We build small robot joints and positioning stages, and buy the drive for them from several sources.
We want one compact unit of our own: a geared stepper motor with an encoder.

1. Volume is 8,000 a year. The works cost should stay under 65 euros each, with its share of tooling.
2. The output gives 1.05 N m for running and 1.3 N m at peak, in both directions, with a top speed of 200 rpm. The reduction is exactly 3.75:1, because our motion software counts on it.
3. The unit survives short overloads of 4 N m at the output. The shaft takes 100 N sideways at the middle of its flat, and 50 N endways.
4. Free play at the output is at most 1.5 degrees. Position is reported in steps of 0.05 degrees or finer at the output.
5. Our driver runs from 24 V and feeds two phases with 1.6 A each. It supplies 5 V to the encoder and reads A, B and index as differential pairs.
6. The unit hangs by its output face on an aluminium plate, 150 x 150 x 5 mm, with a 22 mm locating hole and four M3 screws on a 31 mm circle. Our coupling has an 8 mm bore and needs a shaft that stands 20 mm out of that face, with a flat 15 mm long and 7 mm across.
7. The motor's own front follows NEMA 17 (42 mm square, 22 mm pilot, four M3 threads on a 31 mm square), so that the motor alone also fits our test brackets.
8. Without its leads, the unit fits a space 48 mm square and 125 mm long, shaft included. It weighs at most 550 g.
9. It works indoors in air of up to 40 °C, protected to IP40.
10. Motor and encoder have separate leads, a metre long. A damaged lead can be changed without soldering.

The designer's answer:

**What the output asks of the inside**

1. **Motor duty.** I allow 80% gear efficiency, still to be tested. Running then needs 1.05 / (3.75 × 0.8) = 0.35 N m at the rotor, and peak needs 0.43 N m. At 200 rpm the rotor turns at 750 rpm.

2. **Overload.** The worst case for the gears is 4 N m. The worst case for the output bearings is 100 N, acting 12.5 mm in front of the mounting face.

**A 3.75:1 reduction inside 48 mm**

3. **One planetary stage on the centre line.** The alternative is a pinion beside a wheel. Even a small 12/45 pair of module 0.5 sets the output 14.25 mm off the motor's axis, or 10.1 mm each way if it lies toward a corner. With a 36 mm output face the unit then spans 21 + 10.1 + 18 = 49 mm. The pair's single mesh would carry 4 / 0.01125 = 356 N.

4. **Teeth 16, 14 and 44.** These give 1 + 44/16 = 3.75. They are the smallest set from 12 sun teeth up whose planet, (44 − 16)/2, comes out whole. The next set, 24/21/66, needs a 33 mm ring pitch circle at module 0.5, too large for the casing.

5. **Three planets on overhung pins.** At 4 N m each pin takes 4 / (3 × 0.0078) = 171 N, and each mesh half of that.
   - Tooth root: 86 / (7.4 × 0.5 × 0.33) = about 70 MPa; case-hardened 16MnCr5 endures about 400.
   - 3 mm pin: 171 × 4.8 / 2.65 = about 310 MPa; hardened bearing steel yields above 1,500.
   - A second carrier plate would support the pins at both ends. They don't need it, and it would add cost.

6. **Free play.** Backlash is 0.11 mm at the sun and 0.05 mm at the ring, and the pins have 0.03 mm. That gives (0.08 + 0.03) / 7.8 rad = 0.8 degrees.

**A gearbox that bolts to a NEMA 17 face**

7. **Casing 36 mm across.** The motor's corner screws lie 21.9 mm from the axis, so their 5.5 mm heads begin at 19.2 mm. A 40 mm casing would overlap them by 0.8 mm. At 36 mm a key passes outside.

8. **Three casing pieces.** The ring gear is 42CrMo4 and open at both ends, so a broach can pass through. The front housing and the adapter flange are aluminium 6061. Four M3 x 20 screws enter from behind, which leaves the output face to the customer's threads. At 4 N m each must hold 4 / 0.015 / 4 = 67 N against slip. Tightened to 1.5 kN, it holds about 225 N at a friction of 0.15.

9. **Shaft and carrier in one.** Two 698 bearings (8 x 19 x 6 mm) stand either side of a 1 mm rib, 7 mm apart at their centres. The side load puts 100 × 20.5 / 7 = 293 N on the front one and 193 N on the inner one, against a usual static rating of about 900 N. The rib takes end load both ways: through the carrier's shoulder for a pull, through shim and circlip for a push.

**Torque from a 42 mm motor**

10. **Hybrid stepper, 50 rotor teeth, eight poles of six teeth.** A full step is 1.8 degrees, or 0.48 at the output. Two toothed cups stand half a tooth pitch apart on either side of a magnet 2 mm thick. With 46 turns a pole at 1.6 A, I estimate 0.35 N m running and 0.44 N m holding, to be tested.

11. **Turns favour torque over speed.** At 750 rpm the current alternates at 625 Hz. With an estimated 7 mH, a phase resists with about 27 ohm, so 24 V can't drive 1.6 A through it. Fewer turns would help there, but would lose torque at low speed because the driver's current is fixed.

12. **A 0.06 mm air gap.** Screws in 3.4 mm holes could let the caps shift 0.2 mm and jam the rotor. The caps therefore centre on the stack's corners, ground to 50.01 mm. Each cap's register and bearing seat are bored in one holding.

13. **The cap passes over the sun.** The sun is pressed on before the motor is closed, so no bearing takes that force. The front cap's hole narrows to 10.15 mm, and the sun is 9.3 mm across. At its least grip of 0.007 mm I estimate that the sun holds 3 N m, to be tested; overload asks 4 / 3.75 = 1.07 N m.

**Position, heat and leads**

14. **Encoder on the rotor's rear end.** A magnetic sensor with 1,000 cycles gives 1,000 × 4 × 3.75 = 15,000 counts an output turn, or 0.024 degrees. The same sensor on the output would give 0.09 degrees and miss the target.

15. **Heat.** The coils lose 2 × 1.6² × 1.76 = 9 W cold, and about 11 W at 80 °C. The plate's two faces, 0.045 m² at 10 W/m²K, then warm by up to 25 K. I estimate 80 °C in the winding, to be tested.

16. **Leads.** Both plug in behind the motor. Notched ribs squeeze each jacket from 5.5 to 4.6 mm, so a pull doesn't reach the plugs. A tube keeps the cores off the spinning magnet hub, and one rubber grommet closes the cover.

**Making 8,000 a year**

- Caps: die-cast A380, machined only at seats, pilot, faces and holes. Milling the coil pockets from bar would work against the cost aim.
- Laminations: 76 a motor, over 600,000 a year, so a progressive die that also interlocks them. The same die pierces the end sheets.
- Stator bore honed; rotor teeth ground on the shaft.
- Housing, ring, adapter, shafts and magnet hub: turned. Sun and planets: hobbed, hardened, honed.
- Insulators, spacers, encoder mount, cable clamp and cover: injection-moulded. One insulator serves both ends of the stack.
- Thrust washer: stamped from spring steel. Grommet: pressed from NBR. Boards: FR4, with bought parts soldered on.
- Bought: bearings, needle rollers for planet pins, magnets, wave washer, circlip, shim, connectors, terminal pins and screws.

**Assembly**

1. Stack, hone and grind the stator; fit insulators and pins, wind, solder on the connection board.
2. Press the cups on the shaft with the magnet bonded between them, grind the teeth, add spacers, bearings and sun.
3. Close the motor with four tie screws and magnetise it.
4. Press the pins into the carrier, fit it with its bearings in the warmed housing, add shim and circlip.
5. Add ring gear, greased planets, washer and adapter; screw the gearbox shut from behind.
6. Turn the output until the sun meshes; tighten the corner screws.
7. Fit magnet hub, mount, leads and encoder board; set the index and close the cover.

**Service**

- Four corner screws release the closed gearbox; the sun stays on the motor.
- Cover, board and clamp come off to change a lead. The new lead is threaded through the grommet before its plug is fitted.
- The driver relearns the sensor's error after the board has been off.

**Check against the brief**

- Cost: not costed; before release parts, work and tooling must be summed against the 65 euros. Cast caps, the shared die, the common insulator and overhung pins serve it.
- Ratio 3.75:1: met.
- 1.05 N m running: to be tested; expected up to about 80 rpm. **Missed at 200 rpm**, where about half is left. Before release the buyer must say whether that is enough at top speed, or whether a driver for about 24 × 200 / 80 = 60 V may replace the present one; the motor's heat at that voltage has to be worked out.
- 1.3 N m peak: to be tested; 0.44 × 3.75 × 0.8 = 1.32 N m, at standstill. If either torque tests short, or the buyer wants the peak in motion too, where I estimate 1.05 N m, the stack must be longer.
- 4 N m overload: met by calculation for teeth, pins and casing screws; the sun's fit is to be tested. Above about 0.44 × 3.75 / 0.8 = 2.1 N m a lasting load pulls the rotor out of step, which the encoder reports.
- Shaft loads: met, 293 N of about 900 on the worst bearing. With 50 N endways, 0.6 × 293 + 0.5 × 50 = 201 N, which doesn't govern.
- Free play: 0.8 degrees as drawn, met only if tooth errors add less than 0.09 mm at the pins' circle; the drawings don't limit them yet. The encoder can't see this play.
- Reported step: met, 0.024 degrees. The sensor's own error, up to 1.2 degrees at the rotor, must be learned by the driver; uncorrected, it is 1.2 / 3.75 = 0.32 degrees at the output. The buyer has yet to say whether his driver can do this.
- Driver, speed apart: met, two phases at 1.6 A, 5 V, three differential pairs.
- Plate: met, 22 mm boss, four M3 on a 31 mm circle.
- Coupling: met, 8 mm shaft 20 mm out, flat 15 mm long and 7 across.
- NEMA 17 face: met, 42 mm square, 22 mm pilot, four M3 on a 31 mm square.
- Room: met, 111 mm long and 42 mm square; the grommet stands 0.7 mm proud on one side.
- Mass: met by estimate, 150 + 295 + 35 = 480 g.
- 40 °C air and IP40: to be tested. There is no temperature sensor; without the plate the driver must halve the current at rest.
- Leads: met, a metre each, with crimped plugs.

Weak spots still open:

- With every tolerance at its limit, the rotor lies 0.044 mm off centre in a 0.053 mm gap. The shaft's bending under magnetic pull has yet to be worked out against the rest.
- The sun may lie 0.126 mm off, where the mesh allows 0.137 mm. Before release the drawings must hold tooth errors within the 0.011 mm between.
The gravest one: there is no brake, so a load can turn the unpowered unit, and a robot arm can drop on someone. Before release each joint that can fall must get its own spring-applied brake beyond the coupling, which holds more than 1.3 N m and closes when the motor's supply is cut. Inside the unit, 125 − 111 = 14 mm and 550 − 480 = 70 g are too little for a usual one. The model doesn't yet have this brake or any change for a 60 V driver.

design.py (build123d, millimetres) builds the pieces and their assembly, and ends with product, the parts list, where each made piece names the folder of its shop programs. Its other words: bodies: what moves as one, the first standing still; joins: how the copies of a body hold; joints: a tree, each at 0 in the pose drawn; flexible: thin and springy; couples: gears, screws, belts and cables; cables: drawn only; order: each copy with the way it comes from, and how far; show: about six seconds of the product at work; stands: false if it is held, hung or bolted down; mounted: what a wall, door or bench holds; in_place: wound, tied or threaded where it sits; yearly: how many are made in a year; spec: the ratings, loads, sizes and flows of such a product; drives: what moves each axis; tools: tool points with their payload; tolerances: datums, sizes and fits that matter, by piece. Part 1 of 2:

FILE: design.py
"""Closed-loop stepper gearmotor: NEMA 17 hybrid stepper, 36 mm planetary gearbox 3.75:1, magnetic encoder."""
from math import acos, cos, degrees, hypot, pi, radians, sin, tan

from build123d import *


# Every piece is drawn with z along the motor's axis. Stations (..._Z) count from the motor's flange toward the shaft's tip.

# ---- Motor flange, NEMA 17
FRAME = 42
CORNER_D = 54
BOLT_SQUARE = 31
PILOT_D, PILOT_H = 22, 2

# ---- Fits and edges
FIT, MOULDED_FIT = 0.03, 0.07  # a turned slip fit, and a moulded one, is this much under its bore
PRESS, SUN_GRIP, JOURNAL_GRIP = 0.02, 0.012, 0.003  # interference of the planet pins, of the sun, of a k5 journal
STACK_GRIP = 0.01  # the caps' lips spring over the stack's corners and leave no play
PLUG_GRIP = 0.04
LEAD_IN, EDGE = 0.3, 0.2
M3, M3_PITCH, M3_CLEAR, M3_SINK, M3_HEAD_BORE = 3, 0.5, 3.4, 3.3, 6
M25, M25_PITCH, M25_CLEAR, M25_SINK = 2.5, 0.45, 2.9, 2.8
DRILL_POINT = 140

# ---- Gearbox casing
GEARBOX_D = 36
ADAPTER_L = 6
RING_L, HOUSING_L = 13, 12
BOSS_D, BOSS_CHAMFER, BOSS_ROOT = 22, 0.5, 0.4
BOSS_H = 2
FACE_EDGE = 0.3
FACE_CIRCLE = 31
THREAD_DEPTH, DRILL_DEPTH = 6, 8  # blind M3 holes
CORNER_BORE_D = 6.5
CORNER_BORE_DEPTH = 4  # corner and tie screws share a tapped hole and end 1 apart
CORNER_SCREW_L, CASE_SCREW_L, TIE_SCREW_L, REAR_SCREW_L = 6, 20, 30, 6
CASE_CIRCLE, CASE_BORE_DEPTH = 30, 3.5  # screws that shut the gearbox from behind
REGISTER_D, FRONT_SPIGOT_H, REAR_SPIGOT_H = 25, 1.5, 1  # H6 on h6, as is the motor's pilot
FRONT_REGISTER_DEPTH, REAR_REGISTER_DEPTH = 3.4, 1.4
CARRIER_ROOM_D, RIB_D, RIB_L = 22.5, 17, 1
PILOT_DEPTH, SUN_WAY_D = 2.3, 11

# ---- Planetary stage: ratio = 1 + ring teeth / sun teeth
MODULE, PRESSURE_ANGLE = 0.5, 20
SUN_TEETH, PLANET_TEETH, RING_TEETH, PLANETS = 16, 14, 44, 3
SHIFT, RING_SHIFT, ORBIT = 0.3, 1.05, 7.8  # no undercut
SUN_THINNING, PLANET_THINNING = 0.06, 0.025  # backlash 0.11 at the sun and 0.05 at the ring, under 0.9 degrees at the output
RING_TIP_D, RING_ROOT_D = 22.1, 24.2
SUN_L, SUN_BORE, SUN_OVERHANG = 9, 4, 0.5
PLANET_L, PLANET_BORE, PLANET_FLOAT = 7.5, 3.03, 0.4  # the float at each end
TOOTH_CHAMFER, BORE_CHAMFER = 0.3, 0.25
PIN_D, PIN_L = 3, 11.8  # DIN 5402 needle roller, never longer than this
WASHER_D, WASHER_BORE, WASHER_T = 24.8, 10.2, 0.3
RATIO = 1 + RING_TEETH / SUN_TEETH

# ---- Output shaft
SHAFT_D, SHAFT_CHAMFER = 8, 0.4  # h6 from shoulder to tip
FLAT_ACROSS, FLAT_ANGLE = 7, 151
SHAFT_OUT, FLAT_L = 20, 15
CARRIER_D, CARRIER_T, SHOULDER_D, SHOULDER_H = 21.5, 4, 10.5, 0.4
SUN_ROOM_D, SUN_ROOM_DEPTH = 10.2, 0.8
OUTPUT_BEARING = (8, 19, 6, 11.2, 3.2)  # 698: bore, outside, width, inner ring's outside, ball
SHIELD_NOTCHES, SHIELD_ANGLE = 9, 35
SHIM_D, SHIM_T = 10, 0.2  # picked from 0.15 to 0.4 thick to set the end play
GROOVE_D, GROOVE_W, CLIP_T = 7.6, 0.9, 0.8  # DIN 471, 8 x 0.8
CLIP_ANGLE = 98

# ---- Motor body
FRONT_CAP_L, STACK_L, REAR_CAP_L = 9.5, 20, 10.5
STACK_CORNER_D, LIP_H, LIP_FROM = 50, 1.5, 14.5  # the caps centre on the stack's corners
FRONT_FLOOR, REAR_FLOOR, POCKET_AF, POCKET_R = 2.5, 4, 39, 1.5
CAP_DRAFT, CORE_DRAFT, CAST_R, CAST_STOCK = 1.5, 3, 0.8, 0.4
BEARING_BOSS_D, RELIEF_D, RELIEF_DEPTH = 20, 13, 1.2
CAP_HOLE_D = 10.5  # the front cap goes on over the sun
TIE_BORE_DEPTH, TIE_BOSS_D, TIE_BOSS_DEPTH = 5, 8, 6
MOTOR_BEARING = (5, 16, 5, 8.2, 3)  # 625
WAVE_D, WAVE_BORE, WAVE_T, WAVES, WAVE_TURNS = 15.7, 12, 0.25, 2.5, 3  # crest to crest, 16 N a mm
WAVE_H, WAVE_FREE = 1.7, 2.8  # 17 N and 750 MPa as fitted; 10 to 25 N and under 1100 MPa if its room is 0.5 off

# ---- Stator: 8 poles of 6 teeth
SHEET = 0.5
POLES, POLE_TEETH, ROTOR_TEETH = 8, 6, 50
STATOR_BORE, AIR_GAP, TOOTH_W, TOOTH_H = 22, 0.06, 0.55, 0.6
POLE_W, SHOE_BACK, YOKE, SLOT_MOUTH, SLOT_R = 4.5, 12.4, 18.7, 1.15, 0.3  # shoe and yoke from the axis
PEG_D, PEG_H, STATOR_PEG = 2, 0.25, (12.2, 18.6)  # half-sheared interlocks
ROTOR_PEGS, ROTOR_PEG_CIRCLE = 5, 14  # ten teeth apart, so that the teeth of all sheets line up
LINER_WALL, LINER_PLAY, LINER_L, LINER_DRAFT = 0.85, 0.05, 9.8, 0.5
SADDLE_T, SADDLE_R, CHEEK_T, CHEEK_W, CHEEK_H = 0.9, 0.5, 1, 8.8, 4
COIL_TURNS, COIL_BUILD, COIL_PLAY, WIRE_D = 46, 2, 0.1, 0.38
LUG_R, LUG_D, LUG_H = 18, 3, 2.6  # in the insulator's corners, for terminal pins and board pegs
TERMINAL_D, TERMINAL_L, TERMINAL_DEPTH, TERMINAL_GRIP = 1, 5, 2, 0.01  # a pin's barbs bite further
BOARD_PEG_D, BOARD_PEG_H, BOARD_PEG_HOLE = 1.5, 1.8, 1.55  # both boards sit on two such pegs
# Each phase is wound in one run: its first pin, four poles in alternating sense, its last pin; angles as seen from behind
PHASES = {"A": (247.5, (270, 180, 90, 0), 22.5), "B": (157.5, (135, 225, 315, 45), 67.5)}
RING_PEG_ANGLES = (112.5, 202.5)

# ---- Rotor
MOTOR_SHAFT_D, COLLAR_D, HUB_SEAT_L = 5, 6, 3.8
CUP_BORE, KNURL_D = 5.05, 5.1  # the knurls' crests are ground to this size with the journals
MAGNET_D, MAGNET_BORE, MAGNET_T = 20, 6.1, 2
SPACER_D, SPACER_BORE, SPACER_L = 7.5, 5.15, 2

# ---- Boards, encoder and cover; angles as seen from behind
RING_BOARD_AF, RING_BOARD_BORE, RING_BOARD_T, TERMINAL_HOLE, BOSS_PLAY = 37, 23, 1, 1.3, 0.5
MOTOR_SOCKET_ANGLE, MOTOR_SOCKET_R, WINDOW = 315, 15.25, (6.2, 13.7)
SPOX_PITCH, SPOX_WAYS, SPOX_HOLE, SPOX_BODY, SPOX_OFFSET, SPOX_MATED = 2.5, 4, 0.85, (4.9, 12.4, 5.9), 0.65, 7.6  # Molex Mini-SPOX
GH_PITCH, GH_WAYS, GH_BODY, GH_MATED = 1.25, 8, (13.25, 4.05, 4.25), 5.8  # JST GH
HUB_D, HUB_BORE, HUB_POCKET, HUB_L = 8, 4, 6.05, 6.8
SENSE_MAGNET, SENSE_GAP, SENSOR_H = (6, 2.5), 1, 1.2
MOUNT_PILOT_D, MOUNT_PILOT_H, MOUNT_T, MOUNT_DRAFT, MOUNT_SCREW_L = 11, 1.4, 1.5, 0.6, 16
GUARD_D, GUARD_BORE, GUARD_H = 11.6, 9, 7.5  # the tube that keeps the cores off the hub
POST_D, POST_H, POST_R, POST_ANGLE, POST_RIB, POST_PEG_R = 5.6, 10.5, 15.5, 32, 2.4, 12
BOARD_W, BOARD_H, BOARD_T, BOARD_R, BOARD_NOTCH_R = 33, 23, 1.6, 2, 5.6
ENCODER_SOCKET_Y = 10.75  # its mouth
COVER_L, COVER_WALL, COVER_DRAFT, COVER_R, COVER_INNER_R = 20, 2, 1, 2.5, 0.8
COVER_SCREW_X, SCALLOP_W, SCALLOP_R = 16.5, 5.6, 0.5
CABLE_D, CABLE_X = 5.5, 3.5
CABLE_H, JACKET_Y = 5.5, 10  # the cables' axes behind the rear cap, and where their jackets end
CLAMP_Y, CLAMP_W, CLAMP_SCREW_X, CLAMP_RIB, CLAMP_ROOF = 14.6, 5.4, 9.4, 1.5, 2
CLAMP_GAP, CLAMP_NOTCH_D = 4.6, 5.8  # two pairs of ribs bite 0.45 into each side of a jacket, which swells between them
SLOT_W, SLOT_H, SLOT_CORNER, SLOT_DRAFT = 16.4, 9.7, 4, 3  # the cover's cable slot
GROMMET_NECK, GROMMET_LIP = 2.25, 1
GROMMET_BORE, GROMMET_SQUEEZE = 5, 0.2  # the rubber round each jacket is squeezed by a quarter

# ---- Stations
RING_Z = ADAPTER_L
HOUSING_Z = RING_Z + RING_L
FACE_Z = HOUSING_Z + HOUSING_L
FRONT_BEARING_Z = FACE_Z + BOSS_H - OUTPUT_BEARING[2]
INNER_BEARING_Z = FRONT_BEARING_Z - RIB_L - OUTPUT_BEARING[2]
CARRIER_Z = INNER_BEARING_Z - SHOULDER_H - CARRIER_T
CLIP_Z = FACE_Z + BOSS_H + SHIM_T
WASHER_Z = ADAPTER_L + REAR_SPIGOT_H
PLANET_Z = CARRIER_Z - PLANET_FLOAT - PLANET_L
SUN_Z = WASHER_Z - SUN_OVERHANG
STACK_Z = -FRONT_CAP_L - STACK_L
BACK_Z = STACK_Z - REAR_CAP_L
BOARD_Z = BACK_Z - POST_H - BOARD_T
HUB_Z = BOARD_Z + BOARD_T + SENSOR_H + SENSE_GAP + HUB_L

# ---- Sizes that follow
JOURNAL_D = MOTOR_SHAFT_D + JOURNAL_GRIP
OUTPUT_L = FACE_Z + SHAFT_OUT - CARRIER_Z
GROOVE_END = CLIP_Z + CLIP_T - CARRIER_Z
MOTOR_SHAFT_L = SUN_Z - HUB_Z  # between its shoulders
ROTOR_D = STATOR_BORE - 2 * AIR_GAP
KNURL_FROM = STACK_Z - HUB_Z
CUP_L = (STACK_L - MAGNET_T) / 2
CORNERS_D = STACK_CORNER_D + STACK_GRIP
TOOTH_PITCH = 360 / ROTOR_TEETH
STATOR_SHEETS = round(STACK_L / SHEET)
CUP_SHEETS = round(CUP_L / SHEET)
LINER_TAPER = LINER_L * tan(radians(LINER_DRAFT))
LINER_ROOT = LINER_PLAY + LINER_WALL + 2 * LINER_TAPER  # from the iron to the winding
BEARING_FLOOR = SPACER_L + MOTOR_BEARING[2]  # from a cap's seat to the far face of its bearing
COVER_INSET = (REAR_CAP_L + CAST_STOCK) * tan(radians(CAP_DRAFT))  # the cover is flush with the drafted cap
COVER_W = FRAME - 2 * COVER_INSET
GROMMET_Y = COVER_W / 2 - GROMMET_NECK / 2
CLAMP_H = POST_H + BOARD_T - CABLE_H  # clamp and board take the same screws
TERMINAL_ANGLES = [angle for first, _, last in PHASES.values() for angle in (first, last)]
UP = (Align.CENTER, Align.CENTER, Align.MIN)
DOWN = (Align.CENTER, Align.CENTER, Align.MAX)


# ================================================================ Shared sketches and features
def polar(radius, angle):
    return radius * cos(radians(angle)), radius * sin(radians(angle))


def turned(point, angle):
    x, y = point
    c, s = polar(1, angle)
    return x * c - y * s, x * s + y * c


def half_section(*corners):
    """The half section of a round piece through (diameter, height) corners."""
    with BuildSketch(Plane.XZ) as section:
        Polygon(*[(d / 2, z) for d, z in corners], align=None)
    return section.sketch


def rims(part, *where):
    """The round edges about the axis at each (diameter, height)."""
    circles = part.edges().filter_by(GeomType.CIRCLE)
    return [e for e in circles if any(abs(2 * e.radius - d) < 1e-3 and (e.arc_center - Vector(0, 0, z)).length < 1e-3 for d, z in where)]


def frame_outline(corner_d=CORNER_D, inset=0):
    """The 42 mm square with its corners turned off."""
    with BuildSketch() as outline:
        Rectangle(FRAME - 2 * inset, FRAME - 2 * inset)
        Circle(corner_d / 2 - inset, mode=Mode.INTERSECT)
    return outline.sketch


def octagon(across, corner=0):
    with BuildSketch() as outline:
        RegularPolygon(across / 2, POLES, major_radius=False, rotation=180 / POLES)
        if corner:
            fillet(outline.vertices(), corner)
    return outline.sketch


def plain_ring(outside, bore, length):
    with BuildPart() as ring:
        Cylinder(outside / 2, length, align=UP)
        Hole(bore / 2)
    return ring.part


def blind_m3():
    """A countersunk blind M3 hole below z = 0, with its tap drill and the drill's point."""
    core = M3 - M3_PITCH
    point = core / 2 / tan(radians(DRILL_POINT / 2))
    with BuildPart() as hole:
        revolve(half_section((0, 0), (M3_SINK, 0), (M3, (M3 - M3_SINK) / 2), (M3, -THREAD_DEPTH), (core, -THREAD_DEPTH),
                             (core, -DRILL_DEPTH), (0, -DRILL_DEPTH - point)), Axis.Z)
    return hole.part


def tip_d(teeth):
    return MODULE * (teeth + 2 + 2 * SHIFT)


def flank(teeth, shift, inner_d, outer_d, thinning=0, points=5):
    """(radius, angle from the tooth's middle) along one involute flank, from inner_d outward."""
    pressure = radians(PRESSURE_ANGLE)
    base = MODULE * teeth / 2 * cos(pressure)
    at_base = (pi / 2 + 2 * shift * tan(pressure) - thinning / MODULE) / teeth + tan(pressure) - pressure
    first, last = (tan(acos(min(2 * base / d, 1))) for d in (inner_d, outer_d))
    rolls = [first + (last - first) * k / (points - 1) for k in range(points)]
    return [(base * hypot(1, roll), degrees(at_base - roll + acos(1 / hypot(1, roll)))) for roll in rolls]


def gear_outline(teeth, shift, inner_d, outer_d, thinning=0):
    """An involute wheel with a tooth on +x; as a hole it is a ring gear with a gap on +x."""
    side, pitch = flank(teeth, shift, inner_d, outer_d, thinning), 360 / teeth
    (foot_r, foot), (tip_r, tip) = side[0], side[-1]
    with BuildLine() as tooth:
        Spline([polar(r, -a) for r, a in side])
        ThreePointArc(polar(tip_r, -tip), polar(tip_r, 0), polar(tip_r, tip))
        Spline([polar(r, a) for r, a in reversed(side)])
        ThreePointArc(polar(foot_r, foot), polar(inner_d / 2, pitch / 2), polar(foot_r, pitch - foot))
    with BuildSketch() as outline:
        make_face([edge.rotate(Axis.Z, k * pitch) for k in range(teeth) for edge in tooth.edges()])
    return outline.sketch


def spur_gear(teeth, length, bore, thinning=0):
    tip, root = tip_d(teeth), MODULE * (teeth - 2.5 + 2 * SHIFT)
    with BuildPart() as gear:
        Cylinder(tip / 2, length, align=UP)
        Hole(bore / 2)
        chamfer(rims(gear, (tip, 0), (tip, length)), TOOTH_CHAMFER)
        chamfer(rims(gear, (bore, 0), (bore, length)), BORE_CHAMFER)
        extrude(gear_outline(teeth, SHIFT, root, tip + MODULE / 5, thinning), amount=length, mode=Mode.INTERSECT)
    return gear.part


# ================================================================ Gearbox
def make_front_housing():
    """z = 0 is the face that seats on the ring gear. Both bearings stop on the rib between them."""
    seat, top = OUTPUT_BEARING[1], HOUSING_L + BOSS_H
    inner, front = INNER_BEARING_Z - HOUSING_Z, FRONT_BEARING_Z - HOUSING_Z
    boss, spigot = BOSS_D - FIT, REGISTER_D
    with BuildPart() as housing:
        revolve(half_section((CARRIER_ROOM_D, -FRONT_SPIGOT_H), (spigot, -FRONT_SPIGOT_H), (spigot, 0), (GEARBOX_D, 0),
                             (GEARBOX_D, HOUSING_L), (boss, HOUSING_L), (boss, top), (seat, top), (seat, front), (RIB_D, front),
                             (RIB_D, front - RIB_L), (seat, front - RIB_L), (seat, inner), (CARRIER_ROOM_D, inner)), Axis.Z)
        chamfer(rims(housing, (boss, top)), BOSS_CHAMFER)
        fillet(rims(housing, (boss, HOUSING_L)), BOSS_ROOT)
        chamfer(rims(housing, (GEARBOX_D, 0), (GEARBOX_D, HOUSING_L)), FACE_EDGE)
        chamfer(rims(housing, (spigot, -FRONT_SPIGOT_H), (seat, inner), (seat, top)), LEAD_IN)
        with Locations((0, 0, HOUSING_L)), PolarLocations(FACE_CIRCLE / 2, 4, 45):
            add(blind_m3(), mode=Mode.SUBTRACT)
        with Locations(Rot(180, 0, 0)), PolarLocations(CASE_CIRCLE / 2, 4):
            add(blind_m3(), mode=Mode.SUBTRACT)
    return housing.part


def make_ring_gear():
    """The toothed middle of the casing, with a register at each end."""
    with BuildPart() as ring:
        Cylinder(GEARBOX_D / 2, RING_L, align=UP)
        Cylinder(REGISTER_D / 2, REAR_REGISTER_DEPTH, align=UP, mode=Mode.SUBTRACT)
        with Locations((0, 0, RING_L)):
            Cylinder(REGISTER_D / 2, FRONT_REGISTER_DEPTH, align=DOWN, mode=Mode.SUBTRACT)
        chamfer(rims(ring, (GEARBOX_D, 0), (GEARBOX_D, RING_L)), FACE_EDGE)
        chamfer(rims(ring, (REGISTER_D, 0), (REGISTER_D, RING_L)), LEAD_IN)
        extrude(gear_outline(RING_TEETH, RING_SHIFT, RING_TIP_D, RING_ROOT_D), amount=RING_L, mode=Mode.SUBTRACT)
        with PolarLocations(CASE_CIRCLE / 2, 4):
            Hole(M3_CLEAR / 2)
    return ring.part


def make_adapter_flange():
    """z = 0 seats on the motor's NEMA 17 flange."""
    spigot, top = REGISTER_D, ADAPTER_L + REAR_SPIGOT_H
    with BuildPart() as adapter:
        extrude(frame_outline(), amount=ADAPTER_L)
        Cylinder(spigot / 2, top, align=UP)
        Hole(SUN_WAY_D / 2)
        Cylinder(PILOT_D / 2, PILOT_DEPTH, align=UP, mode=Mode.SUBTRACT)
        chamfer(rims(adapter, (PILOT_D, 0), (spigot, top)), LEAD_IN)
        with Locations((0, 0, ADAPTER_L)), GridLocations(BOLT_SQUARE, BOLT_SQUARE, 2, 2):
            CounterBoreHole(M3_CLEAR / 2, CORNER_BORE_D / 2, CORNER_BORE_DEPTH)
        with Locations(Rot(180, 0, 0)), PolarLocations(CASE_CIRCLE / 2, 4):
            CounterBoreHole(M3_CLEAR / 2, M3_HEAD_BORE / 2, CASE_BORE_DEPTH)
    return adapter.part


def make_output_shaft():
    """Shaft and planet carrier in one; z = 0 faces the planets, and the flat faces +x."""
    shoulder = CARRIER_T + SHOULDER_H
    with BuildPart() as shaft:
        revolve(half_section((0, SUN_ROOM_DEPTH), (SUN_ROOM_D, SUN_ROOM_DEPTH), (SUN_ROOM_D, 0), (CARRIER_D, 0), (CARRIER_D, CARRIER_T),
                             (SHOULDER_D, CARRIER_T), (SHOULDER_D, shoulder), (SHAFT_D, shoulder), (SHAFT_D, GROOVE_END - GROOVE_W),
                             (GROOVE_D, GROOVE_END - GROOVE_W), (GROOVE_D, GROOVE_END), (SHAFT_D, GROOVE_END), (SHAFT_D, OUTPUT_L),
                             (0, OUTPUT_L)), Axis.Z)
        chamfer(rims(shaft, (SHAFT_D, OUTPUT_L)), SHAFT_CHAMFER)
        chamfer(rims(shaft, (CARRIER_D, 0), (CARRIER_D, CARRIER_T)), EDGE)
        with Locations((FLAT_ACROSS - SHAFT_D / 2, 0, OUTPUT_L)):
            Box(SHAFT_D, SHAFT_D, FLAT_L, align=(Align.MIN, Align.CENTER, Align.MAX), mode=Mode.SUBTRACT)
        with Locations(Rot(180, 0, 0)), PolarLocations(ORBIT, PLANETS):
            CounterSinkHole((PIN_D - PRESS) / 2, PIN_D / 2 + EDGE, counter_sink_angle=90)
    return shaft.part


def make_sun_gear():
    return spur_gear(SUN_TEETH, SUN_L, SUN_BORE, SUN_THINNING)


def make_planet_gear():
    return spur_gear(PLANET_TEETH, PLANET_L, PLANET_BORE, PLANET_THINNING)


def make_separating_washer():
    return plain_ring(WASHER_D, WASHER_BORE, WASHER_T)


# ================================================================ Motor caps: z = 0 seats on the stack, +z points outward
def cap_pocket(floor):
    """The room for the coil ends, round the bearing boss."""
    boss_root = BEARING_BOSS_D + 2 * (floor - SPACER_L) * tan(radians(CORE_DRAFT))
    with BuildPart() as pocket:
        extrude(octagon(POCKET_AF, POCKET_R).moved(Pos(0, 0, -CAST_STOCK)), amount=floor + CAST_STOCK, taper=CORE_DRAFT)
        revolve(half_section((0, SPACER_L), (BEARING_BOSS_D, SPACER_L), (boss_root, floor), (0, floor)), Axis.Z, mode=Mode.SUBTRACT)
        fillet(pocket.edges().group_by(Axis.Z)[-1], CAST_R)
    return pocket.part


def cap_shell(length, wall):
    """What both die castings share: the drafted body, its pocket, and four corner lips."""
    with BuildPart() as shell:
        parting = Plane.XY.offset(-CAST_STOCK)
        extrude(frame_outline().moved(parting.location), amount=length + 2 * CAST_STOCK, taper=CAP_DRAFT)
        with BuildSketch(parting):
            add(frame_outline())
            Circle(STACK_CORNER_D / 2 - CAST_STOCK, mode=Mode.SUBTRACT)
            Rectangle(2 * LIP_FROM, CORNER_D, mode=Mode.SUBTRACT)
            Rectangle(CORNER_D, 2 * LIP_FROM, mode=Mode.SUBTRACT)
        extrude(amount=CAST_STOCK - LIP_H)
        add(cap_pocket(length - wall), mode=Mode.SUBTRACT)
    return shell.part


def drafted_core(*stages):
    """A stepped core pin through (diameter at its root, from, to)."""
    corners = [corner for d, a, b in stages for corner in ((d, a), (d - 2 * abs(b - a) * tan(radians(CORE_DRAFT)), b))]
    with BuildPart() as pin:
        revolve(half_section((0, stages[0][1]), *corners, (0, stages[-1][2])), Axis.Z)
        fillet(rims(pin, *corners[1:-1:2]), 0.6)
    return pin.part


def front_bearing_core():
    relief = BEARING_FLOOR + RELIEF_DEPTH
    return drafted_core((MOTOR_BEARING[1] - CAST_STOCK, SPACER_L, BEARING_FLOOR - CAST_STOCK), (RELIEF_D, BEARING_FLOOR - CAST_STOCK, relief),
                        (CAP_HOLE_D, relief, FRONT_CAP_L + PILOT_H + CAST_STOCK))


def rear_bearing_core():
    floor = BEARING_FLOOR + WAVE_H - CAST_STOCK
    return drafted_core((MOTOR_BEARING[1] - CAST_STOCK, SPACER_L, floor), (MOUNT_PILOT_D - CAST_STOCK, floor, REAR_CAP_L + CAST_STOCK))


def front_cap_casting():
    with BuildPart() as casting:
        add(cap_shell(FRONT_CAP_L, FRONT_FLOOR))
        with BuildSketch(Plane.XY.offset(FRONT_CAP_L + CAST_STOCK)):
            Circle(PILOT_D / 2 + CAST_STOCK)
        extrude(amount=PILOT_H, taper=CORE_DRAFT)
        fillet(rims(casting, (PILOT_D + 2 * CAST_STOCK, FRONT_CAP_L + CAST_STOCK)), CAST_R)
        add(front_bearing_core(), mode=Mode.SUBTRACT)
    return casting.part


def socket_window():
    """The way for the motor plug through the rear cap's floor."""
    with BuildPart() as window:
        with BuildSketch(Plane.XY.offset(REAR_CAP_L + CAST_STOCK)):
            with PolarLocations(MOTOR_SOCKET_R - SPOX_OFFSET, 1, MOTOR_SOCKET_ANGLE):
                RectangleRounded(*WINDOW, CAST_R)
        extrude(amount=-REAR_FLOOR - CAST_STOCK, taper=CORE_DRAFT)
    return window.part


POSTS = [polar(side * POST_R, POST_ANGLE) for side in (1, -1)]
POST_PEGS = [polar(side * POST_PEG_R, POST_ANGLE) for side in (1, -1)]
CLAMP_SCREWS = [(side * CLAMP_SCREW_X, CLAMP_Y) for side in (1, -1)]
COVER_SCREWS = [(side * COVER_SCREW_X, 0) for side in (1, -1)]


def rear_cap_casting():
    with BuildPart() as casting:
        add(cap_shell(REAR_CAP_L, REAR_FLOOR))
        with BuildSketch(Plane.XY.offset(REAR_CAP_L - TIE_BOSS_DEPTH)):
            with GridLocations(BOLT_SQUARE, BOLT_SQUARE, 2, 2):
                Circle(TIE_BOSS_D / 2)
        extrude(amount=TIE_BOSS_DEPTH - REAR_FLOOR + CAST_R, taper=-CORE_DRAFT)
        add(rear_bearing_core(), mode=Mode.SUBTRACT)
        add(socket_window(), mode=Mode.SUBTRACT)
    return casting.part


def cap_seats(floor):
    """What is cut from the inside: stack seat, register and bearing seat, with their lead-ins."""
    seat = MOTOR_BEARING[1]
    with BuildPart() as cut:
        revolve(half_section((0, -LIP_H), (STACK_CORNER_D + 2 * LEAD_IN, -LIP_H), (STACK_CORNER_D, LEAD_IN - LIP_H), (STACK_CORNER_D, 0),
                             (seat + 2 * LEAD_IN, 0), (seat + 2 * LEAD_IN, SPACER_L), (seat, SPACER_L + LEAD_IN), (seat, floor), (0, floor)), Axis.Z)
    return cut.part


def make_front_cap():
    pilot, top = PILOT_D, FRONT_CAP_L + PILOT_H
    with BuildPart() as cap:
        add(front_cap_casting())
        add(cap_seats(BEARING_FLOOR), mode=Mode.SUBTRACT)
        revolve(half_section((0, top), (pilot, top), (pilot, FRONT_CAP_L), (CORNER_D, FRONT_CAP_L), (CORNER_D, top + 1), (0, top + 1)),
                Axis.Z, mode=Mode.SUBTRACT)
        chamfer(rims(cap, (pilot, top)), LEAD_IN)
        with Locations((0, 0, FRONT_CAP_L)), GridLocations(BOLT_SQUARE, BOLT_SQUARE, 2, 2):
            CounterSinkHole(M3 / 2, M3_SINK / 2, counter_sink_angle=90)
    return cap.part


def make_rear_cap():
    with BuildPart() as cap:
        add(rear_cap_casting())
        add(cap_seats(BEARING_FLOOR + WAVE_H), mode=Mode.SUBTRACT)
        split(bisect_by=Plane.XY.offset(REAR_CAP_L), keep=Keep.BOTTOM)
        with Locations((0, 0, REAR_CAP_L)):
            Hole(MOUNT_PILOT_D / 2)
            with GridLocations(BOLT_SQUARE, BOLT_SQUARE, 2, 2):
                CounterBoreHole(M3_CLEAR / 2, M3_HEAD_BORE / 2, TIE_BORE_DEPTH)
            with Locations(POSTS + CLAMP_SCREWS + COVER_SCREWS):
                CounterSinkHole(M25 / 2, M25_SINK / 2, counter_sink_angle=90)
    return cap.part


# ================================================================ Stator and rotor
def round_the_poles(half):
    """A closed outline round one slot from the corners of its half beside the pole on +x; the last lies on the slot's middle."""
    return half + [turned((x, -y), 360 / POLES) for x, y in reversed(half[:-1])]


def slot_half(off, reach):
    """Shoe, pole and yoke of half a slot, off from the iron; the shoe's back begins reach from the pole's middle."""
    side = POLE_W / 2 + off
    return [(SHOE_BACK + off, reach), (SHOE_BACK + off, side), (YOKE - off, side), (YOKE - off, (YOKE - off) * tan(pi / POLES))]


def stator_slot():
    """Corners of one winding slot, with its mouth running into the bore."""
    mouth = lambda x: (x, x * tan(pi / POLES) - SLOT_MOUTH / 2 / cos(pi / POLES))
    return round_the_poles([mouth(STATOR_BORE / 2 - 1.5), *slot_half(0, mouth(SHOE_BACK)[1])])


def tooth_gaps(radius, depth, angles):
    """The corners of the gap between two teeth at each angle; depth counts outward from radius."""
    half = (2 * pi * radius / ROTOR_TEETH - TOOTH_W) / 2
    face = (radius ** 2 - half ** 2) ** 0.5
    gap = [(face, -half), (radius + depth, -0.75 * half), (radius + depth, 0.75 * half), (face, half)]
    return [[turned(corner, angle) for corner in gap] for angle in angles]


def stator_gaps():
    angles = [pole * 360 / POLES + (k - (POLE_TEETH - 2) / 2) * TOOTH_PITCH for pole in range(POLES) for k in range(POLE_TEETH - 1)]
    return tooth_gaps(STATOR_BORE / 2, TOOTH_H, angles)


def rotor_gaps():
    return tooth_gaps(ROTOR_D / 2, -TOOTH_H, [(k + 0.5) * TOOTH_PITCH for k in range(ROTOR_TEETH)])


def toothed_circle(radius, gaps):
    flanks = [Edge.make_line(a, b) for gap in gaps for a, b in zip(gap, gap[1:])]
    tips = [Edge.make_three_point_arc(gap[-1], (Vector(gap[-1]) + Vector(following[0])).normalized() * radius, following[0])
            for gap, following in zip(gaps, gaps[1:] + gaps[:1])]
    with BuildSketch() as outline:
        make_face(flanks + tips)
    return outline.sketch


def stator_pegs():
    x, y = STATOR_PEG
    return [turned(peg, turn) for turn in range(0, 360, 90) for peg in ((x, y), (y, x))]


def rotor_pegs():
    return [polar(ROTOR_PEG_CIRCLE / 2, turn) for turn in range(0, 360, 360 // ROTOR_PEGS)]


def stator_outline():
    with BuildSketch() as slot:
        Polygon(*stator_slot(), align=None)
        fillet([v for v in slot.vertices() if hypot(v.X, v.Y) > YOKE], SLOT_R)
    with BuildSketch() as outline:
        add(frame_outline(CORNERS_D))
        add(toothed_circle(STATOR_BORE / 2, stator_gaps()), mode=Mode.SUBTRACT)
        with PolarLocations(0, POLES):
            add(slot.sketch, mode=Mode.SUBTRACT)
        with GridLocations(BOLT_SQUARE, BOLT_SQUARE, 2, 2):
            Circle(M3_CLEAR / 2, mode=Mode.SUBTRACT)
    return outline.sketch


def rotor_outline():
    with BuildSketch() as outline:
        add(toothed_circle(ROTOR_D / 2, rotor_gaps()))
        Circle(CUP_BORE / 2, mode=Mode.SUBTRACT)
    return outline.sketch


def lamination(outline, pegs, last):
    """Each peg enters the pit of the next sheet; the last sheet of a stack has holes, and ends it flat."""
    with BuildPart() as sheet:
        extrude(outline, amount=SHEET, dir=(0, 0, 1))
        with Locations(pegs):
            if last:
                Hole(PEG_D / 2)
            else:
                Cylinder(PEG_D / 2, SHEET + PEG_H, align=UP)
                Cylinder(PEG_D / 2, PEG_H, align=UP, mode=Mode.SUBTRACT)
    return sheet.part


def make_stator_lamination():
    return lamination(stator_outline(), stator_pegs(), last=False)


def make_stator_end_lamination():
    return lamination(stator_outline(), stator_pegs(), last=True)


def make_rotor_lamination():
    return lamination(rotor_outline(), rotor_pegs(), last=False)


def make_rotor_end_lamination():
    return lamination(rotor_outline(), rotor_pegs(), last=True)


def liner_section(z, shrink):
    outer = round_the_poles(slot_half(LINER_PLAY + shrink, CHEEK_W / 2 - shrink))
    inner = round_the_poles(slot_half(LINER_ROOT - shrink, CHEEK_W / 2 - shrink))
    with BuildSketch(Plane.XY.offset(z)) as section:
        Polygon(*reversed(outer), *inner, align=None)
        for corners, radius in ((inner, SLOT_R), (outer, 2 * SLOT_R)):
            fillet([v for v in section.vertices() if any(hypot(v.X - x, v.Y - y) < 1e-3 for x, y in corners[1:-1])], radius)
    return section.sketch


def board_peg():
    with BuildPart() as peg:
        Cylinder(BOARD_PEG_D / 2, BOARD_PEG_H, align=UP)
        chamfer(rims(peg, (BOARD_PEG_D, BOARD_PEG_H)), LEAD_IN)
    return peg.part


def make_slot_insulator():
    """z = 0 lies on the stack: slot liners below it, a saddle between two cheeks on each pole above.
    Lugs in the rim's corners take the terminal pins and carry the connection board's pegs."""
    inner, outer, saddle_w = SHOE_BACK + LINER_ROOT, YOKE - LINER_ROOT, POLE_W + 2 * LINER_ROOT
    lean = CHEEK_H * tan(radians(2 * LINER_DRAFT))
    with BuildPart() as pole:
        loft([liner_section(0, 0), liner_section(-LINER_L, LINER_TAPER)], ruled=True)
        with BuildSketch():
            with Locations((inner - CHEEK_T / 2, 0)):
                Rectangle(CHEEK_T, CHEEK_W)
        extrude(amount=CHEEK_H, taper=2 * LINER_DRAFT)
        with BuildSketch(Plane.YZ.offset(inner - CHEEK_T / 2)) as saddle:
            Rectangle(saddle_w, SADDLE_T, align=(Align.CENTER, Align.MIN))
            fillet(saddle.vertices().group_by(Axis.Y)[-1], SADDLE_R)
        extrude(amount=outer - inner + CHEEK_T)
    with BuildPart() as insulator:
        extrude(octagon(2 * (outer + CHEEK_T), POCKET_R), amount=CHEEK_H, taper=2 * LINER_DRAFT)
        loft([octagon(2 * outer), octagon(2 * (outer + lean)).moved(Pos(0, 0, CHEEK_H))], ruled=True, mode=Mode.SUBTRACT)
        with PolarLocations(0, POLES):
            add(pole.solids())
        for angles, height in ((TERMINAL_ANGLES, LUG_H), (RING_PEG_ANGLES, CHEEK_H)):
            with BuildSketch():
                with Locations([polar(LUG_R, angle) for angle in angles]):
                    Circle(LUG_D / 2)
            extrude(amount=height, taper=2 * LINER_DRAFT)
        with Locations([(*polar(LUG_R, angle), LUG_H) for angle in TERMINAL_ANGLES]):
            Cylinder((TERMINAL_D - TERMINAL_GRIP) / 2, TERMINAL_DEPTH, align=DOWN, mode=Mode.SUBTRACT)
        with Locations([(*polar(LUG_R, angle), CHEEK_H) for angle in RING_PEG_ANGLES]):
            add(board_peg())
    return insulator.part


def make_stator_coil():
    """The turns round the pole on +x, z = 0 in the middle of the stack; the wire runs on to the next pole or to a terminal pin."""
    wide, high = POLE_W + 2 * LINER_ROOT, STACK_L + 2 * SADDLE_T
    start, end = SHOE_BACK + LINER_ROOT + COIL_PLAY, YOKE - LINER_ROOT - COIL_PLAY
    with BuildPart() as coil:
        with BuildSketch(Plane.YZ.offset(start)):
            RectangleRounded(wide + 2 * COIL_BUILD, high + 2 * COIL_BUILD, SADDLE_R + COIL_BUILD)
            RectangleRounded(wide, high, SADDLE_R, mode=Mode.SUBTRACT)
        extrude(amount=end - start)
    return coil.part


def make_motor_shaft():
    """z = 0 is the shoulder of the magnet hub; the sun is pressed against the other one.
    Each rotor cup comes from its own end onto its own knurl, and stops on the collar inside the magnet."""
    sun, hub, tip = SUN_BORE + SUN_GRIP, HUB_BORE - FIT, MOTOR_SHAFT_L + SUN_L
    with BuildPart() as shaft:
        revolve(half_section((0, -HUB_SEAT_L), (hub, -HUB_SEAT_L), (hub, 0), (JOURNAL_D, 0), (JOURNAL_D, MOTOR_SHAFT_L),
                             (sun, MOTOR_SHAFT_L), (sun, tip), (0, tip)), Axis.Z)
        with Locations((0, 0, KNURL_FROM)):
            Cylinder(KNURL_D / 2, STACK_L, align=UP)
        with Locations((0, 0, KNURL_FROM + CUP_L)):
            Cylinder(COLLAR_D / 2, MAGNET_T, align=UP)
        chamfer(rims(shaft, (hub, -HUB_SEAT_L), (sun, tip)), LEAD_IN)
        chamfer(rims(shaft, (JOURNAL_D, 0), (JOURNAL_D, MOTOR_SHAFT_L), (COLLAR_D, KNURL_FROM + CUP_L + MAGNET_T)), EDGE / 2)
    return shaft.part


def make_rotor_magnet():
    return plain_ring(MAGNET_D, MAGNET_BORE, MAGNET_T)


def make_rotor_spacer():
    return plain_ring(SPACER_D, SPACER_BORE, SPACER_L)


# ================================================================ Boards, encoder and cover
def motor_socket_pins():
    return [turned((MOTOR_SOCKET_R, (k - (SPOX_WAYS - 1) / 2) * SPOX_PITCH), MOTOR_SOCKET_ANGLE) for k in range(SPOX_WAYS)]


def make_connection_board():
    """It sits on the insulator's pegs and joins the four terminal pins to the socket; the notches clear the tie screws' bosses."""
    with BuildPart() as board:
        with BuildSketch():
            add(octagon(RING_BOARD_AF, POCKET_R))
            Circle(RING_BOARD_BORE / 2, mode=Mode.SUBTRACT)
            with GridLocations(BOLT_SQUARE, BOLT_SQUARE, 2, 2):
                Circle(TIE_BOSS_D / 2 + BOSS_PLAY, mode=Mode.SUBTRACT)
            for angles, hole in ((TERMINAL_ANGLES, TERMINAL_HOLE), (RING_PEG_ANGLES, BOARD_PEG_HOLE)):
                with Locations([polar(LUG_R, angle) for angle in angles]):
                    Circle(hole / 2, mode=Mode.SUBTRACT)
            with Locations(motor_socket_pins()):
                Circle(SPOX_HOLE / 2, mode=Mode.SUBTRACT)
        extrude(amount=RING_BOARD_T)
    return board.part


def on_encoder_board(places):
    """Places on the mount, in the coordinates of the board that lies face down on it."""
    return [(x, -y) for x, y in places]


def make_encoder_board():
    """The parts face the motor, with the angle sensor on the axis, midway between the peg holes; the notches clear the cover's scallops."""
    with BuildPart() as board:
        with BuildSketch():
            RectangleRounded(BOARD_W, BOARD_H, BOARD_R)
            with PolarLocations(COVER_SCREW_X, 2):
                Circle(BOARD_NOTCH_R, mode=Mode.SUBTRACT)
            for places, hole in ((POSTS, M25_CLEAR), (POST_PEGS, BOARD_PEG_HOLE)):
                with Locations(on_encoder_board(places)):
                    Circle(hole / 2, mode=Mode.SUBTRACT)
        extrude(amount=BOARD_T)
    return board.part


def clamp_jaw(height):
    """The block of either jaw of the cable clamp, on z = 0."""
    with BuildPart() as jaw:
        with BuildSketch():
            with Locations((0, CLAMP_Y)):
                SlotCenterToCenter(2 * CLAMP_SCREW_X, CLAMP_W)
        extrude(amount=height, taper=MOUNT_DRAFT)
    return jaw.part


def clamp_hollow(depth):
    """What leaves a jaw with two notched ribs for each cable; z = 0 is where the jaws meet, and the jaw lies above it."""
    with BuildPart() as hollow:
        with BuildSketch():
            with Locations((0, CLAMP_Y)):
                RectangleRounded(2 * CABLE_X + CLAMP_NOTCH_D + 2 * LEAD_IN, CLAMP_W - 2 * CLAMP_RIB, SCALLOP_R)
        extrude(amount=depth, taper=MOUNT_DRAFT)
        with Locations([Location((side * CABLE_X, CLAMP_Y, (CLAMP_GAP - CLAMP_NOTCH_D) / 2), (90, 0, 0)) for side in (1, -1)]):
            Cylinder(CLAMP_NOTCH_D / 2, CLAMP_W)
    return hollow.part


def cored_hole(d, top, bottom=0):
    """A moulded hole that is d wide at its top and opens downward."""
    with BuildPart() as hole:
        with BuildSketch(Plane.XY.offset(top)):
            Circle(d / 2)
        extrude(amount=bottom - top, taper=-MOUNT_DRAFT)
    return hole.part


def make_encoder_mount():
    """z = 0 seats on the rear cap, with the pilot in its bore. Two pegged posts centre the board on the shaft,
    a tube guards the hub, and the clamp's lower jaw takes the cables."""
    pilot = MOUNT_PILOT_D - MOULDED_FIT
    with BuildPart() as mount:
        with BuildSketch():
            Circle(GUARD_D / 2 + MOUNT_T)
            SlotCenterToCenter(2 * POST_R, POST_D - MOUNT_T, rotation=POST_ANGLE)
            Rectangle(2 * CABLE_X + CABLE_D, CLAMP_Y, align=(Align.CENTER, Align.MIN))
        extrude(amount=MOUNT_T, taper=MOUNT_DRAFT)
        with BuildSketch():
            Circle(GUARD_D / 2)
        extrude(amount=GUARD_H, taper=MOUNT_DRAFT)
        with BuildSketch():
            with Locations(POSTS):
                Circle(POST_D / 2)
        extrude(amount=POST_H, taper=MOUNT_DRAFT)
        with BuildSketch():
            with PolarLocations((POST_R + POST_PEG_R) / 2, 2, POST_ANGLE):
                SlotCenterToCenter(POST_R - POST_PEG_R, POST_RIB)
        extrude(amount=POST_H, taper=MOUNT_DRAFT)
        with Locations([(x, y, POST_H) for x, y in POST_PEGS]):
            add(board_peg())
        add(clamp_jaw(CABLE_H))
        add(clamp_hollow(CABLE_H - MOUNT_T).moved(Location((0, 0, CABLE_H), (0, 180, 0))), mode=Mode.SUBTRACT)
        Cylinder(pilot / 2, MOUNT_PILOT_H, align=DOWN)
        chamfer(rims(mount, (pilot, -MOUNT_PILOT_H)), LEAD_IN)
        add(cored_hole(GUARD_BORE, GUARD_H, -MOUNT_PILOT_H), mode=Mode.SUBTRACT)
        for places, height in ((POSTS, POST_H), (CLAMP_SCREWS, CABLE_H)):
            with Locations(places):
                add(cored_hole(M25_CLEAR, height), mode=Mode.SUBTRACT)
    return mount.part


def make_cable_clamp():
    """The upper jaw; z = 0 is screwed down on the lower one, so that the cables cannot be crushed further."""
    with BuildPart() as clamp:
        add(clamp_jaw(CLAMP_H))
        add(clamp_hollow(CLAMP_H - CLAMP_ROOF), mode=Mode.SUBTRACT)
        with Locations(CLAMP_SCREWS):
            add(cored_hole(M25_CLEAR, CLAMP_H), mode=Mode.SUBTRACT)
    return clamp.part


def make_magnet_hub():
    """z = 0 stops on the shaft's shoulder."""
    floor = HUB_L - SENSE_MAGNET[1]
    with BuildPart() as hub:
        revolve(half_section((HUB_BORE, 0), (HUB_D, 0), (HUB_D, HUB_L), (HUB_POCKET, HUB_L), (HUB_POCKET, floor), (HUB_BORE, floor)), Axis.Z)
        chamfer(rims(hub, (HUB_D, 0), (HUB_D, HUB_L), (HUB_POCKET, HUB_L)), EDGE)
        chamfer(rims(hub, (HUB_BORE, 0)), LEAD_IN)
    return hub.part


def cable_slot(grow=0):
    """The outline of the cover's cable slot, standing on z = 0 in the plane y = 0."""
    foot, high = SLOT_W / 2 + grow, SLOT_H + grow
    head = foot - high * tan(radians(SLOT_DRAFT))
    with BuildSketch(Plane.XZ) as slot:
        Polygon((-foot, 0), (foot, 0), (head, high), (-head, high), align=None)
        fillet(slot.vertices().group_by(Axis.Y)[-1], SLOT_CORNER + grow)
    return slot.sketch


def scallops(wall=0):
    """The plan of the two recesses for the cover's screws."""
    with BuildSketch() as plan:
        with PolarLocations(COVER_SCREW_X + SCALLOP_W / 2, 2):
            SlotCenterToCenter(SCALLOP_W, SCALLOP_W + 2 * wall)
    return plan.sketch


def cover_room(wall):
    with BuildPart() as room:
        with BuildSketch() as plan:
            add(frame_outline(inset=COVER_INSET + wall))
            add(scallops(wall), mode=Mode.SUBTRACT)
            fillet([v for v in plan.vertices() if max(abs(v.X), abs(v.Y)) > COVER_W / 2 - wall - 1e-3], 2 * COVER_INNER_R)
        extrude(amount=COVER_L - wall, taper=COVER_DRAFT)
        fillet(room.edges().group_by(Axis.Z)[-1], COVER_INNER_R)
    return room.part


def make_encoder_cover():
    """z = 0 seats on the rear cap."""
    with BuildPart() as recesses:
        extrude(scallops().moved(Pos(0, 0, COVER_WALL)), amount=COVER_L, taper=-COVER_DRAFT)
        fillet(recesses.edges().group_by(Axis.Z)[0], SCALLOP_R)
    with BuildPart() as cover:
        extrude(frame_outline(inset=COVER_INSET), amount=COVER_L, taper=COVER_DRAFT)
        fillet(cover.edges().group_by(Axis.Z)[-1], COVER_R)
        add(recesses.solids(), mode=Mode.SUBTRACT)
        add(cover_room(COVER_WALL), mode=Mode.SUBTRACT)
        extrude(cable_slot(), amount=FRAME, dir=(0, 1, 0), mode=Mode.SUBTRACT)
        with PolarLocations(COVER_SCREW_X, 2):
            Cylinder(M25_CLEAR / 2, COVER_WALL, align=UP, mode=Mode.SUBTRACT)
    return cover.part


def make_cable_grommet():
    """Dust seal and bend guard, 80 Shore A, drawn free. It is threaded on the cables before their plugs are fitted, and wedges in the cover's slot."""
    with BuildPart() as grommet:
        extrude(cable_slot(GROMMET_LIP), amount=GROMMET_NECK / 2 + GROMMET_LIP, both=True)
        extrude(cable_slot(2 * GROMMET_LIP) - cable_slot(GROMMET_SQUEEZE), amount=GROMMET_NECK / 2, both=True, mode=Mode.SUBTRACT)
        with Locations([Location((side * CABLE_X, 0, CABLE_H), (90, 0, 0)) for side in (1, -1)]):
            Hole(GROMMET_BORE / 2)
    return grommet.part


# ================================================================ Bought parts
def make_cap_screw(d, length):
    """ISO 4762."""
    head, key = {M3: (5.5, 2.5), M25: (4.5, 2)}[d]
    with BuildPart() as screw:
        Cylinder(head / 2, d, align=UP)
        Cylinder(d / 2, length, align=DOWN)
        fillet(rims(screw, (head, d)), d / 10)
        chamfer(rims(screw, (d, -length)), 0.12 * d)
        with BuildSketch(Plane.XY.offset(d)):
            RegularPolygon(key / 2, 6, major_radius=False)
        extrude(amount=-0.55 * d, mode=Mode.SUBTRACT)
    return screw.part


def make_tie_screw():
    """ISO 7045, M3."""
    head, high, length = 5.6, 2.4, TIE_SCREW_L
    with BuildPart() as screw:
        Cylinder(head / 2, high, align=UP)
        Cylinder(M3 / 2, length, align=DOWN)
        fillet(rims(screw, (head, high)), 1.3)
        chamfer(rims(screw, (M3, -length)), 0.12 * M3)
        with BuildSketch(Plane.XY.offset(high)):
            Rectangle(2.9, 0.7)
            Rectangle(0.7, 2.9)
        extrude(amount=-1.5, mode=Mode.SUBTRACT)
    return screw.part


def make_outer_ring(bore, outside, width, land, ball):
    """A ball bearing's outer ring with its balls and both pressed shields: rolled and notched rim, trough, raised face."""
    ring, gap, track, skin = outside - 1.6, land + 0.1, land + 0.7 * ball, 0.8
    shield = [(ring, 0), (ring, 0.45), (ring - 0.3, 0.45), (ring - 0.5, 0.1), (ring - 1, 0.1), (ring - 1.3, 0.55), (ring - 2.2, 0.55),
              (ring - 2.8, 0.15), (gap + 0.3, 0.15), (gap, 0.4), (gap, skin), (track + 0.7 * ball, skin)]
    with BuildPart() as outer:
        revolve(half_section((outside, 0), (outside, width), *[(d, width - z) for d, z in shield], *reversed(shield)), Axis.Z)
        fillet(rims(outer, (outside, 0), (outside, width)), 0.25)
        with Locations((0, 0, 0), (0, 0, width)), PolarLocations(ring / 2 - 0.4, SHIELD_NOTCHES):
            Box(0.7, 0.5, 1, mode=Mode.SUBTRACT)
        with Locations((0, 0, width / 2)), PolarLocations(track / 2, 7, 20):
            Sphere(ball / 2, rotation=(0, 0, 90))
    return outer.part


def make_inner_ring(bore, outside, width, land, ball):
    with BuildPart() as inner:
        add(plain_ring(land, bore, width))
        chamfer(rims(inner, (bore, 0), (bore, width)), 0.25)
        with Locations((0, 0, width / 2)):
            Torus((land + 0.7 * ball) / 2, ball / 2 + 0.02, mode=Mode.SUBTRACT)
    return inner.part

def make_circlip():
    """DIN 471, seated in its groove, with the gap on +x."""
    back, offset, lug, eye, eye_r, eye_angle = 5.1, 0.35, 7, 1.5, 5.65, 27
    with BuildPart() as clip:
        with BuildSketch() as outline:
            with Locations((-offset, 0)):
                Circle(back)
            for side in (1, -1):
                corners = [(0, 0), polar(lug, side * 11), polar(lug, side * 24), polar(lug, side * 37), polar(back - 0.25, side * 80)]
                Polygon(*corners[::side], align=None)
            Polygon((0, 0), polar(2 * lug, -11), polar(2 * lug, 11), align=None, mode=Mode.SUBTRACT)
            fillet([v for v in outline.vertices() if hypot(v.X, v.Y) > eye_r + 1], 0.6)
            Circle(GROOVE_D / 2, mode=Mode.SUBTRACT)
            with Locations(polar(eye_r, eye_angle), polar(eye_r, -eye_angle)):
                Circle(eye / 2, mode=Mode.SUBTRACT)
        extrude(amount=CLIP_T)
    return clip.part


def make_bearing_shim():
    return plain_ring(SHIM_D, SHAFT_D + 0.05, SHIM_T)


def make_planet_pin():
    with BuildPart() as pin:
        Cylinder(PIN_D / 2, PIN_L, align=UP)
        chamfer(pin.edges().filter_by(GeomType.CIRCLE), LEAD_IN)
    return pin.part


def make_terminal_pin():
    with BuildPart() as pin:
        Cylinder(TERMINAL_D / 2, TERMINAL_L, align=UP)
        chamfer(pin.edges().filter_by(GeomType.CIRCLE), EDGE)
    return pin.part


def make_wave_washer():
    """Flat wire in three turns, each standing on the crests of the one below."""
    touch, crests, steps = 0.02, round(2 * WAVES) + 1, 6
    level = (WAVE_H + touch) / WAVE_TURNS
    heights = [k // crests * level + k % 2 * (level - WAVE_T - touch) for k in range(crests * WAVE_TURNS)]
    rises = [a + (b - a) * (1 - cos(pi * k / steps)) / 2 for a, b in zip(heights, heights[1:]) for k in range(steps)] + heights[-1:]
    edges = [Edge.make_spline([(*polar(d / 2, k * 180 / WAVES / steps), z) for k, z in enumerate(rises)]) for d in (WAVE_BORE, WAVE_D)]
    with BuildPart() as washer:
        add(Solid.extrude(Face.make_surface_from_curves(*edges), (0, 0, WAVE_T)))
    return washer.part


def make_encoder_magnet():
    with BuildPart() as magnet:
        Cylinder(SENSE_MAGNET[0] / 2, SENSE_MAGNET[1], align=UP)
        chamfer(magnet.edges().filter_by(GeomType.CIRCLE), EDGE)
    return magnet.part


def spox_well(play, height):
    """The keyed well of a Mini-SPOX socket, from 1.5 above the board."""
    deep, wide, _ = SPOX_BODY
    with BuildPart() as well:
        with BuildSketch(Plane.XY.offset(1.5)):
            with Locations((-SPOX_OFFSET, 0)):
                Rectangle(deep - 1 - play, wide - 1 - play)
            with Locations((deep / 2 - SPOX_OFFSET - 0.5, 0)):
                Rectangle(1, 5 - play)
        extrude(amount=height - 1.5)
    return well.part


def make_motor_socket():
    """z = 0 on the board, pins along y, leads clipped."""
    with BuildPart() as socket:
        with Locations((-SPOX_OFFSET, 0)):
            Box(*SPOX_BODY, align=UP)
        add(spox_well(0, SPOX_BODY[2]), mode=Mode.SUBTRACT)
        with GridLocations(0, SPOX_PITCH, 1, SPOX_WAYS):
            Cylinder(0.35, RING_BOARD_T + 0.6, align=DOWN)
    return socket.part


def make_motor_plug():
    with BuildPart() as plug:
        add(spox_well(-PLUG_GRIP, SPOX_BODY[2]))
        with Locations((-SPOX_OFFSET, 0, SPOX_BODY[2])):
            Box(SPOX_BODY[0], SPOX_BODY[1], SPOX_MATED - SPOX_BODY[2], align=UP)
        with Locations((0, 0, SPOX_MATED)), GridLocations(0, SPOX_PITCH, 1, SPOX_WAYS):
            Hole(0.7, 2)
    return plug.part


def gh_well(play, out):
    """The keyed well of a JST GH socket, whose mouth is at y = 0 and faces +y."""
    wide, deep, high = GH_BODY
    with BuildPart() as well:
        with BuildSketch(Plane.XZ.offset(deep - 1)):
            with Locations((0, 2)):
                Rectangle(wide - 2.2 - play, 2.6 - play)
            with Locations((0, 3.3)):
                Rectangle(5 - play, 1 - play)
        extrude(amount=1 - deep - out)
    return well.part


def make_encoder_socket():
    with BuildPart() as socket:
        Box(*GH_BODY, align=(Align.CENTER, Align.MAX, Align.MIN))
        add(gh_well(0, 0), mode=Mode.SUBTRACT)
        with Locations((0, -GH_BODY[1] - 0.4)), GridLocations(GH_PITCH, 0, GH_WAYS, 1):
            Box(0.25, 0.8, 0.2, align=UP)
    return socket.part


def make_encoder_plug():
    out = GH_MATED - GH_BODY[1]
    with BuildPart() as plug:
        add(gh_well(-PLUG_GRIP, out))
        with Locations(Location((0, out, 2), (-90, 0, 0))), GridLocations(GH_PITCH, 0, GH_WAYS, 1):
            Hole(0.5, 1.5)
    return plug.part


# ================================================================ Assembly: the unit lies on its side, shaft toward -y, cables up
UNIT = Location((0, 0, FRAME / 2), (90, 0, 0))
TO_FRONT, TO_REAR, TO_TOP, TO_BOTTOM = [0, -1, 0], [0, 1, 0], [0, 0, 1], [0, 0, -1]
PLANET_ANGLES = [FLAT_ANGLE + k * 360 / PLANETS for k in range(PLANETS)]
CORNERS = [(x * BOLT_SQUARE / 2, y * BOLT_SQUARE / 2) for x, y in ((1, 1), (-1, -1), (-1, 1), (1, -1))]


def ahead(z, turn=0, xy=(0, 0)):
    """A place at station z, with the piece's +z toward the shaft's tip."""
    return UNIT * Pos(*xy, z) * Rot(0, 0, turn)


def behind(z, turn=0, xy=(0, 0)):
    """The same facing the other way, with turn and xy as seen from behind."""
    return UNIT * Pos(0, 0, z) * Rot(0, 180, 0) * Pos(*xy, 0) * Rot(0, 0, turn)


def spot(place, x=0, y=0, z=0):
    return [round(v, 3) for v in (place * Pos(x, y, z)).position]


RING_BOARD = behind(STACK_Z - CHEEK_H)
MOTOR_SOCKET = behind(STACK_Z - CHEEK_H - RING_BOARD_T, MOTOR_SOCKET_ANGLE, polar(MOTOR_SOCKET_R, MOTOR_SOCKET_ANGLE))
ENCODER_SOCKET = ahead(BOARD_Z + BOARD_T, 180, (0, -ENCODER_SOCKET_Y))
MOTOR_BEARINGS = [ahead(STACK_Z + STACK_L + SPACER_L), behind(STACK_Z - SPACER_L)]
OUTPUT_BEARINGS = [ahead(FRONT_BEARING_Z, SHIELD_ANGLE), ahead(INNER_BEARING_Z)]
CUPS = [ahead(STACK_Z), ahead(STACK_Z + STACK_L - CUP_SHEETS * SHEET, TOOTH_PITCH / 2)]  # half a tooth apart

if __name__ == "__main__":
    planet, pin = make_planet_gear(), make_planet_pin()
    stator_sheet, rotor_sheet, rotor_end = make_stator_lamination(), make_rotor_lamination(), make_rotor_end_lamination()
    insulator, coil, spacer, terminal = make_slot_insulator(), make_stator_coil(), make_rotor_spacer(), make_terminal_pin()
    output_outer, output_inner = make_outer_ring(*OUTPUT_BEARING), make_inner_ring(*OUTPUT_BEARING)
    motor_outer, motor_inner = make_outer_ring(*MOTOR_BEARING), make_inner_ring(*MOTOR_BEARING)
    corner_screw, case_screw = make_cap_screw(M3, CORNER_SCREW_L), make_cap_screw(M3, CASE_SCREW_L)
    tie_screw, rear_screw, mount_screw = make_tie_screw(), make_cap_screw(M25, REAR_SCREW_L), make_cap_screw(M25, MOUNT_SCREW_L)
    assembly = Compound(children=[
        ahead(HOUSING_Z) * make_front_housing(),  # Front housing-1
        ahead(RING_Z) * make_ring_gear(),  # Ring gear-1
        ahead(0) * make_adapter_flange(),  # Adapter flange-1
        ahead(CARRIER_Z, FLAT_ANGLE) * make_output_shaft(),  # Output shaft-1
        *[place * output_outer for place in OUTPUT_BEARINGS],  # Output bearing outer ring
        *[place * output_inner for place in OUTPUT_BEARINGS],  # Output bearing inner ring
        ahead(CLIP_Z - SHIM_T) * make_bearing_shim(),  # Bearing shim-1
        ahead(CLIP_Z, CLIP_ANGLE) * make_circlip(),  # Circlip-1
        *[ahead(CARRIER_Z + CARRIER_T - PIN_L, 0, polar(ORBIT, a)) * pin for a in PLANET_ANGLES],  # Planet pin
        *[ahead(PLANET_Z, a * (1 - RING_TEETH / PLANET_TEETH), polar(ORBIT, a)) * planet for a in PLANET_ANGLES],  # Planet gear
        ahead(SUN_Z, FLAT_ANGLE * RATIO + 180 / SUN_TEETH) * make_sun_gear(),  # Sun gear-1
        ahead(WASHER_Z) * make_separating_washer(),  # Separating washer-1
        *[behind(CASE_BORE_DEPTH, 0, polar(CASE_CIRCLE / 2, a)) * case_screw for a in (0, 180, 90, 270)],  # Gearbox screw
        *[ahead(ADAPTER_L - CORNER_BORE_DEPTH, 0, xy) * corner_screw for xy in CORNERS],  # Corner screw
        ahead(-FRONT_CAP_L) * make_front_cap(),  # Front cap-1
        behind(STACK_Z) * make_rear_cap(),  # Rear cap-1
        *[ahead(STACK_Z + k * SHEET) * stator_sheet for k in range(STATOR_SHEETS - 1)],  # Stator lamination
        ahead(STACK_Z + STACK_L - SHEET) * make_stator_end_lamination(),  # Stator end lamination-1
